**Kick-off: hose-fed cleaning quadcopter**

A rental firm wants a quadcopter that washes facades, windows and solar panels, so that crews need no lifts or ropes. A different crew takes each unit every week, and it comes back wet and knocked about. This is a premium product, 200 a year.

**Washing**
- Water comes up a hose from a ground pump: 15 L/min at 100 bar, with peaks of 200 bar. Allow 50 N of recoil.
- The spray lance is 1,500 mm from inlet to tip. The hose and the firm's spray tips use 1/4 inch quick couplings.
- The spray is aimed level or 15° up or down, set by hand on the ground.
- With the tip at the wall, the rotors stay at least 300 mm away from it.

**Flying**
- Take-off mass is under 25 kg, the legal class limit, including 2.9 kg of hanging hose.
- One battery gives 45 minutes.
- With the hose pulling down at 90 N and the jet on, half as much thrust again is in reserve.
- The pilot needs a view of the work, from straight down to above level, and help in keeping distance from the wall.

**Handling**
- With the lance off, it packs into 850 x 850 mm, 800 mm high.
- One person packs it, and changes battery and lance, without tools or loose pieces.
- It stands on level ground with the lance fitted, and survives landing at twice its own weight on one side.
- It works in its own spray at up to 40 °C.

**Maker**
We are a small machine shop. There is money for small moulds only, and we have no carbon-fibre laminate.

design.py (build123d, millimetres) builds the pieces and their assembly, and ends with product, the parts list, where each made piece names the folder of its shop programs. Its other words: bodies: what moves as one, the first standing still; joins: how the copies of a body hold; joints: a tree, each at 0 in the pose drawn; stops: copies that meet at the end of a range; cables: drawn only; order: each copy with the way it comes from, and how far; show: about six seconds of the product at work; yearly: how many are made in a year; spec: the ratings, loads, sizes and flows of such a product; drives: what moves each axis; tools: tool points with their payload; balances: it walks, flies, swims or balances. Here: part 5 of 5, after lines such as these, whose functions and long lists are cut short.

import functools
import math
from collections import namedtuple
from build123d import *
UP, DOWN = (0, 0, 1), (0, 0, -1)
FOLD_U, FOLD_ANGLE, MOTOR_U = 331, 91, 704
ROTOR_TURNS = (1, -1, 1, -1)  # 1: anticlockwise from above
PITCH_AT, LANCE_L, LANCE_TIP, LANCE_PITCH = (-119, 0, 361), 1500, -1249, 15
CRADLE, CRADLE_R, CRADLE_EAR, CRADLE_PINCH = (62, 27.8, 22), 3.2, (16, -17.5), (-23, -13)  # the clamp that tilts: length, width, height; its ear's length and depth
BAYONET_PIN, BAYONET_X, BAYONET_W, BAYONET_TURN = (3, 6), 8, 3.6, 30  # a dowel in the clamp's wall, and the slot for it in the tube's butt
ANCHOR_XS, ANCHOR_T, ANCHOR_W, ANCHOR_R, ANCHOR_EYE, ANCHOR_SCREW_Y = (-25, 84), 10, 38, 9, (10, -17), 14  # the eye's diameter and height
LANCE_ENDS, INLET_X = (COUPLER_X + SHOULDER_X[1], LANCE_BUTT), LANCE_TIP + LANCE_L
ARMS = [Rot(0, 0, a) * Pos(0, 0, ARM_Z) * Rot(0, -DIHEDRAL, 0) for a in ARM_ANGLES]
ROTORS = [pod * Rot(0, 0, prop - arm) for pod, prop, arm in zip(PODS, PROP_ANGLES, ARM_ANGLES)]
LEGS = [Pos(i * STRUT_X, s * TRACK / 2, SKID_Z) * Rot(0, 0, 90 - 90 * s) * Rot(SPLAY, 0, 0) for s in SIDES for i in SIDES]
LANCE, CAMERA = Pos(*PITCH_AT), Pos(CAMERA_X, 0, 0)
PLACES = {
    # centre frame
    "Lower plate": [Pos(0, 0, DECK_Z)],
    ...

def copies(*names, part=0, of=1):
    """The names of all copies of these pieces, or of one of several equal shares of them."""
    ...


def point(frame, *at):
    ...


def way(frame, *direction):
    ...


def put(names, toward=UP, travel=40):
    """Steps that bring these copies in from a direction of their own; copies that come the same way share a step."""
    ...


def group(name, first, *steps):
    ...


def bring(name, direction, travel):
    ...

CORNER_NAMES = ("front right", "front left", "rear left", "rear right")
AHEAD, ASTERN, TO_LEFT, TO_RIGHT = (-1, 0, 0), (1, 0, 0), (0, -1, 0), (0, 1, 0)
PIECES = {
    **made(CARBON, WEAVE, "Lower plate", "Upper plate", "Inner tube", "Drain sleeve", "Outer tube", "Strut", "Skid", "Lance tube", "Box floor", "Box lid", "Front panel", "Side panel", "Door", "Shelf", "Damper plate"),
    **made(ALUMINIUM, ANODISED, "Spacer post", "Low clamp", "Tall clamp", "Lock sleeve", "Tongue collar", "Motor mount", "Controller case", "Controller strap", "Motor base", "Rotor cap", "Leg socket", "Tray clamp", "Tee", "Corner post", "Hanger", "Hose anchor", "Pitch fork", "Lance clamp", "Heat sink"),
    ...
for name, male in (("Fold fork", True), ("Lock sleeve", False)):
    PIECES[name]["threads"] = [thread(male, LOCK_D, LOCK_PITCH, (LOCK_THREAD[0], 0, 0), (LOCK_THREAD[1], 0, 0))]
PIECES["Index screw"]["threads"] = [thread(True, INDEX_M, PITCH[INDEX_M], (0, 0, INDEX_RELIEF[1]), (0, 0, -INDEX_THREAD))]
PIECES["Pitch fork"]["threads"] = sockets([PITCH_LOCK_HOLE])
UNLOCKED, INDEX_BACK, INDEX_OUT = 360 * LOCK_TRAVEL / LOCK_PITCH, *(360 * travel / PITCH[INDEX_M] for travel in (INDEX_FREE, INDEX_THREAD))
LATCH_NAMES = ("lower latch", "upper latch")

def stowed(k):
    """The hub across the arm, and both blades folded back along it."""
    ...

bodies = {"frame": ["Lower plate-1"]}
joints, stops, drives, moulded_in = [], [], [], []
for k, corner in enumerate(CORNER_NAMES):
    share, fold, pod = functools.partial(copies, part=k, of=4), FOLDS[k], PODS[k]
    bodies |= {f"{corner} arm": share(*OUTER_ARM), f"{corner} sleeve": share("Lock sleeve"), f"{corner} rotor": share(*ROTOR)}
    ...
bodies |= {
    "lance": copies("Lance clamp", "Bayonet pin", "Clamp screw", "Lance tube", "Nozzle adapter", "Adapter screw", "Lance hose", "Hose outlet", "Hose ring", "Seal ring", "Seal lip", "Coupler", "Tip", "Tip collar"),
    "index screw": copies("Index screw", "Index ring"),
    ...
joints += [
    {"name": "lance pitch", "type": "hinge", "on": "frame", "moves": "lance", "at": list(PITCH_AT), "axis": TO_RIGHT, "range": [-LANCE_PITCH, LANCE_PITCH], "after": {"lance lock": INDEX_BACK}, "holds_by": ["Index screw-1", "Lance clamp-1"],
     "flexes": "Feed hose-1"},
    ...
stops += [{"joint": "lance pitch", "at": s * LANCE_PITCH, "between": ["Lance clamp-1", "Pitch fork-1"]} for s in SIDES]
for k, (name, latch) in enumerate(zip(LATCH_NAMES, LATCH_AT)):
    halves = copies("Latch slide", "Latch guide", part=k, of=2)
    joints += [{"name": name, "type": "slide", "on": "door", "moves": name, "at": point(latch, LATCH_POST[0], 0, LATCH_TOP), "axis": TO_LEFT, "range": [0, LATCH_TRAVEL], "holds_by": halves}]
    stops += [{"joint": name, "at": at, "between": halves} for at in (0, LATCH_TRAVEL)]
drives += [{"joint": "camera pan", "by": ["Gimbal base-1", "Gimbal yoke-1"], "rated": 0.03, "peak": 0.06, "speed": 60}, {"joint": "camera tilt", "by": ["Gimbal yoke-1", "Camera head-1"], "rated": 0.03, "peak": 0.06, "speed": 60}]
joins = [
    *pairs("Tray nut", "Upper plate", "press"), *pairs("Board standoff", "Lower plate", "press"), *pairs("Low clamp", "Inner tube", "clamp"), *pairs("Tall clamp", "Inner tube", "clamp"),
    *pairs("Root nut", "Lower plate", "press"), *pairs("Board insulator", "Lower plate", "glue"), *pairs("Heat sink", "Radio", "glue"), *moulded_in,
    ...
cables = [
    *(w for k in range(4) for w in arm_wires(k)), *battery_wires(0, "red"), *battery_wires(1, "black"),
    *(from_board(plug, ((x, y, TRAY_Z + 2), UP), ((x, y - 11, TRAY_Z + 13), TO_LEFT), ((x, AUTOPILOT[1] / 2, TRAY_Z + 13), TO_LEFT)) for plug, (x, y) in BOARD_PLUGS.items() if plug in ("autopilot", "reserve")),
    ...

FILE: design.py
def arm_order(k):
    name, arm = CORNER_NAMES[k], ARMS[k]
    own = functools.partial(copies, part=k, of=4)
    inward, outward, up = way(arm, *AHEAD), way(arm, *ASTERN), way(arm, *UP)
    lower, upper = zip(own("Bearing outer ring"), own("Bearing inner ring"))
    return [
        *group(f"{name} rotor", own("Rotor cap"), put(own("Motor shaft"), UP, 50), put(own("Flux ring"), DOWN), put(own("Magnet ring"), DOWN), put(own("Shaft spacer"), DOWN, 45)),
        *group(f"{name} motor", own("Motor base"), put(lower), put(own("Bearing spacer")), put(own("Inner spacer")), put(upper), put(own("Circlip")), put(own("Stator")), bring(f"{name} rotor", up, 40),
               put(own("Thrust washer"), DOWN), put(own("Thrust screw"))),
        *group(f"{name} controller base", own("Controller base"), put(own("Controller gasket"), UP, 10)),
        *group(f"{name} controller", own("Controller case"), put(own("Phase grommet"), UP, 10), put(own("Controller hood")), put(own("Hood screw")), put(own("Speed controller"), DOWN),
               bring(f"{name} controller base", way(arm, *DOWN), 40), put(own("Controller screw"))),
        *group(f"{name} lamp", own("Lamp lens"), put(own("Lamp board"), DOWN), put(own("Lamp gasket"), DOWN, 10)),
        *group(f"{name} grommet", own("Arm grommet"), put(own("Port sill"), TO_LEFT, 15)),
        *group(f"{name} inner tube", own("Inner tube"), put(own("Drain sleeve"), ASTERN, 155), bring(f"{name} grommet", inward, 95)),
        *group(f"{name} outer tube", own("Outer tube"), put(own("Port grommet"), UP, 10)),
        *group(f"{name} arm", own("Fold tongue"), put(own("Fold bush")), put(own("Sleeve ring"), DOWN), put(own("Fold fork"), AHEAD), put(own("Fold pin"), UP, 50),
               put(own("Lock sleeve"), ASTERN, 115), put(own("Tongue collar"), ASTERN, 20),
               bring(f"{name} inner tube", inward, 50), bring(f"{name} outer tube", outward, 70), put(own("Fork key screw", "Fork pinch screw", "Tongue key screw", "Tongue pinch screw")),
               # The controller comes straight down, its leads through the port. Until it is strapped it rocks on the grommet, so its fingers dip under the mount's pad.
               bring(f"{name} controller", up, 40), put(own("Motor mount"), ASTERN, 85), put(own("Mount key screw", "Mount pinch screw")),
               # The motor follows its plug along the pad, and drops into the recess behind it.
               put(own("Phase plug"), ASTERN, 20), [{"put": [f"@{name} motor"], "path": [way(arm, 0, 0, 2), way(arm, 20, 0, 0), way(arm, 0, 0, 20)]}], put(own("Outer motor screw", "Inner motor screw")),
               put(own("Controller strap"), DOWN, 50), put(own("Strap screw")), bring(f"{name} lamp", outward, 20), put(own("Lens screw")), put(own("Cable clamp"), DOWN, 30)),
        *(step for j, (blade, bush, tang) in ((j, bodies[f"{name} blade {j}"]) for j in (1, 2)) for step in group(f"{name} blade {j}", [tang], put([bush], UP, 15), put([blade], ASTERN, 60))),
        *group(f"{name} root", own("Low clamp")[:1], put(own("Root key screw"), UP, 10)),
    ]


def from_above(copy):
    return {"put": [copy], "from": list(UP), "travel": 75}


def leg_order(j):
    own = functools.partial(copies, part=j, of=2)
    return [*group(f"skid {j + 1}", own("Skid"), put(own("Tee")[:1], (1 - 2 * j, 0, 0), 200), put(own("Tee")[1:], (2 * j - 1, 0, 0), 200), put(own("Skid sleeve")[:1], AHEAD, 150), put(own("Skid sleeve")[1:], ASTERN, 150)),
            *bring(f"skid {j + 1}", way(LEGS[2 * j], *DOWN), 40)]


order = [
    *(step for k in range(4) for step in arm_order(k)),
    *group("gimbal", copies("Gimbal base", "Gimbal yoke", "Camera head", "Wide lens", "Zoom lens")),
    *group("camera mount", ["Damper plate-1"], put("Damper", DOWN), put("Hanger bolt"), put("Hanger"), put("Shelf"), put("Hanger nut", UP, 10)),
    *group("radar", ["Radar bracket-1"], put("Radar"), put("Radar screw")),
    *group("upper deck", ["Upper plate-1"], put("Tray nut")),
    *group("board", ["Power board-1"], put(copies("Arm socket", "Lead terminal"))),
    *group("avionics", ["Avionics tray-1"], put(copies("RTK receiver", "Radio")), put("Unit screw"), put("Gel pad"), put("Flight controller"), put("Heat sink"), put("Fan"), put("Fan screw")),
    *group("canopy", ["Canopy-1"], put("Canopy cleat", DOWN, 30), put("Cleat insert"), put(copies("Stub washer", "Whip washer")), put("Stub antenna"), put("Whip antenna"), put("Antenna nut", UP, 10)),
    *group("tip", copies("Tip", "Tip collar")),
    *group("hose", copies("Hose outlet", "Lance hose", "Feed hose", "Hose inlet"), put("Hose ring", DOWN), put("Nozzle adapter", AHEAD),
           put(copies("Seal ring", "Seal lip"), DOWN), put("Coupler", AHEAD)),
    *group("lance", ["Lance tube-1"], bring("hose", AHEAD, LANCE_L), put("Adapter screw", UP, 10), bring("tip", AHEAD, 30)),
    *group("index screw", ["Index screw-1"], put("Index ring", DOWN)),
    *group("lance clamp", ["Lance clamp-1"], put("Bayonet pin", DOWN, 10)),
    *group("lance mount", ["Pitch fork-1"], bring("lance clamp", DOWN, 40), put("Trunnion", UP, 15), bring("index screw", TO_RIGHT, 25), put("Clamp screw")),
    *group("front panel", ["Front panel-1"], put("Front ledge", AHEAD), put("Ledge rivet"), put(copies("Cushion")[:2], DOWN)),
    *group("hinges", copies("Fixed hinge leaf", "Moving hinge leaf")),
    *(step for k, name in enumerate(LATCH_NAMES) for step in group(name, copies("Latch guide", "Latch slide", part=k, of=2))),
    *group("door", ["Door-1"], bring("hinges", ASTERN, 30), put("Hinge rivet"), *(bring(name, ASTERN, 10) for name in LATCH_NAMES), put("Latch rivet"), put(copies("Cushion")[2:], DOWN)),
    *group("box", ["Box floor-1"], bring("lance mount", DOWN, 20), put("Pitch screw"), put("Hose anchor", DOWN), put("Anchor screw"), put("Runner"), put("Corner post"), put("Floor screw"), bring("front panel", AHEAD, 20),
           put("Side panel"), put("Panel screw"), put("Box lid"), put("Lid screw")),
    {"put": ["Lower plate-1"]},
    *put("Root nut", DOWN, 15), *put("Board standoff", DOWN), *put("Board insulator"), *put(copies("Lead grommet", "Camera grommet"), UP, 10), *put("Leg socket", DOWN), *put("Socket screw"), *put("Spacer post"), *put("Post screw"),
    *bring("camera mount", DOWN, 20), *put("Shelf screw"), *bring("radar", UP, 20), *put("Shelf bolt"), *put("Shelf nut", UP, 10),
    *put("Canopy gasket", UP, 100),  # the frame stands on its leg sockets, and the bushes in its plate locate the lower half clamps
    *(step for name in CORNER_NAMES for step in bring(f"{name} root", UP, 75)), *(from_above(copy) for copy in copies("Tall clamp")[0::2]),
    *(step for k, name in enumerate(CORNER_NAMES) for step in bring(f"{name} arm", way(ARMS[k], *UP), 90)),  # each is laid into the open clamps, onto its peg, with a rest under its motor
    *(from_above(copy) for copy in copies("Low clamp")[1::2] + copies("Tall clamp")[1::2]), *bring("upper deck", UP, 40), *put("Upper screw"), *put("Root bolt", UP, 75),
    *bring("board", UP, 70), *put("Board screw"), {"put": copies("Ring lug"), "path": [[0, 0, 5], [-20, 0, 0], [0, 0, 60]]}, *put("Lug washer"), *put("Lug screw"), *put("Arm plug"),
    *bring("avionics", UP, 20), *put("Tray screw"), *bring("canopy", UP, 140), *put("Canopy screw"),
    *put("Strut", AHEAD), *put("Plug holder", DOWN, 520), *put("Holder screw"), *put("Holder nut", UP, 10), *put("Power socket", ASTERN), *put("Tray clamp", DOWN, 430), *put("Leg pinch screw"),
    *put(copies("Cross bolt")[:8]), *put(copies("Cross nut")[:8], UP, 10), *bring("box", DOWN, 500), *put("Ear screw"),
    *leg_order(0), *leg_order(1), *put(copies("Cross bolt")[8:]), *put(copies("Cross nut")[8:], UP, 10),
    *put("Hub"), *put("Hub screw"), *put("Pivot sleeve"), *put("Lower blade washer"),
    *(step for name, rotor in zip(CORNER_NAMES, ROTORS) for j in (1, 2) for step in bring(f"{name} blade {j}", way(rotor, *UP), 40)),
    *put("Upper blade washer"), *put("Friction ring"), *put("Hub plate"), *put("Blade bolt"),
    *put("Battery", ASTERN, 280), *bring("door", ASTERN, 30), *put("Hinge screw"), *put("Latch stud"), *put("Battery plug", AHEAD, 20),
    *bring("gimbal", DOWN, 20), {**bring("lance", AHEAD, INLET_X + CRADLE[0])[0], "turn": {"at": list(PITCH_AT), "axis": ASTERN, "angle": BAYONET_TURN}},
]


def every(joint, value):
    return {f"{corner} {joint}": value for corner in CORNER_NAMES}


def spin(turns):
    return {f"{corner} rotor": 360 * turns * hand for corner, hand in zip(CORNER_NAMES, ROTOR_TURNS)}


STOWED = {joint: angle for k in range(4) for joint, angle in stowed(k).items()}

product = {
    "name": "Hose-fed cleaning quadcopter",
    "yearly": 200,
    "pieces": PIECES,
    "bodies": bodies,
    "joins": joins,
    "joints": joints,
    "stops": stops,
    "drives": drives,
    "tools": [{"on": "Tip-1", "at": point(LANCE, LANCE_TIP, 0, 0), "payload_kg": 0}, {"on": "Hose anchor-1", "at": point(PLACES["Hose anchor"][0], 0, 0, ANCHOR_EYE[1]), "payload_kg": 2.9}],
    "balances": True,
    "cables": cables,
    "order": order,
    "show": [
        {"move": {"lance lock": INDEX_BACK, **every("lock", UNLOCKED), **STOWED}, "seconds": 0.7},
        {"move": {"lance pitch": LANCE_PITCH, **every("fold", FOLD_ANGLE)}, "seconds": 1},
        {"move": {"lance pitch": -LANCE_PITCH, **every("fold", 0)}, "seconds": 1},
        {"move": {"lance lock": 0, **every("lock", 0), **dict.fromkeys(STOWED, 0)}, "seconds": 0.7},
        {"light": True, "seconds": 0.2},
        {"move": {**spin(3), "camera tilt": -60, "camera pan": 45}, "seconds": 1.4, "steady": True},
        {"move": {**spin(7), "camera tilt": -15, "camera pan": -45}, "seconds": 1.4, "steady": True},
    ],
    "spec": {
        "grams": 22020,
        "size": [None, None, 712],
        "volts": 51.8,
        "watts": 2600,
        "run_hours": 0.75,
        "loads": [{"on": "Hose anchor-1", "newtons": 90, "way": DOWN}, {"on": "Tip-1", "newtons": 50, "way": ASTERN}, {"in": "Nozzle adapter-1", "bar": 200},
                  {"on": "Motor base-1", "newtons": 130, "way": UP}],  # full thrust, the same on each arm
        "flows": [{"of": "water", "bar": 100, "in": point(LANCE, INLET_X - 3, 0, 0), "out": point(LANCE, LANCE_TIP + 8, 0, 0), "bore": 3}],
    },
}
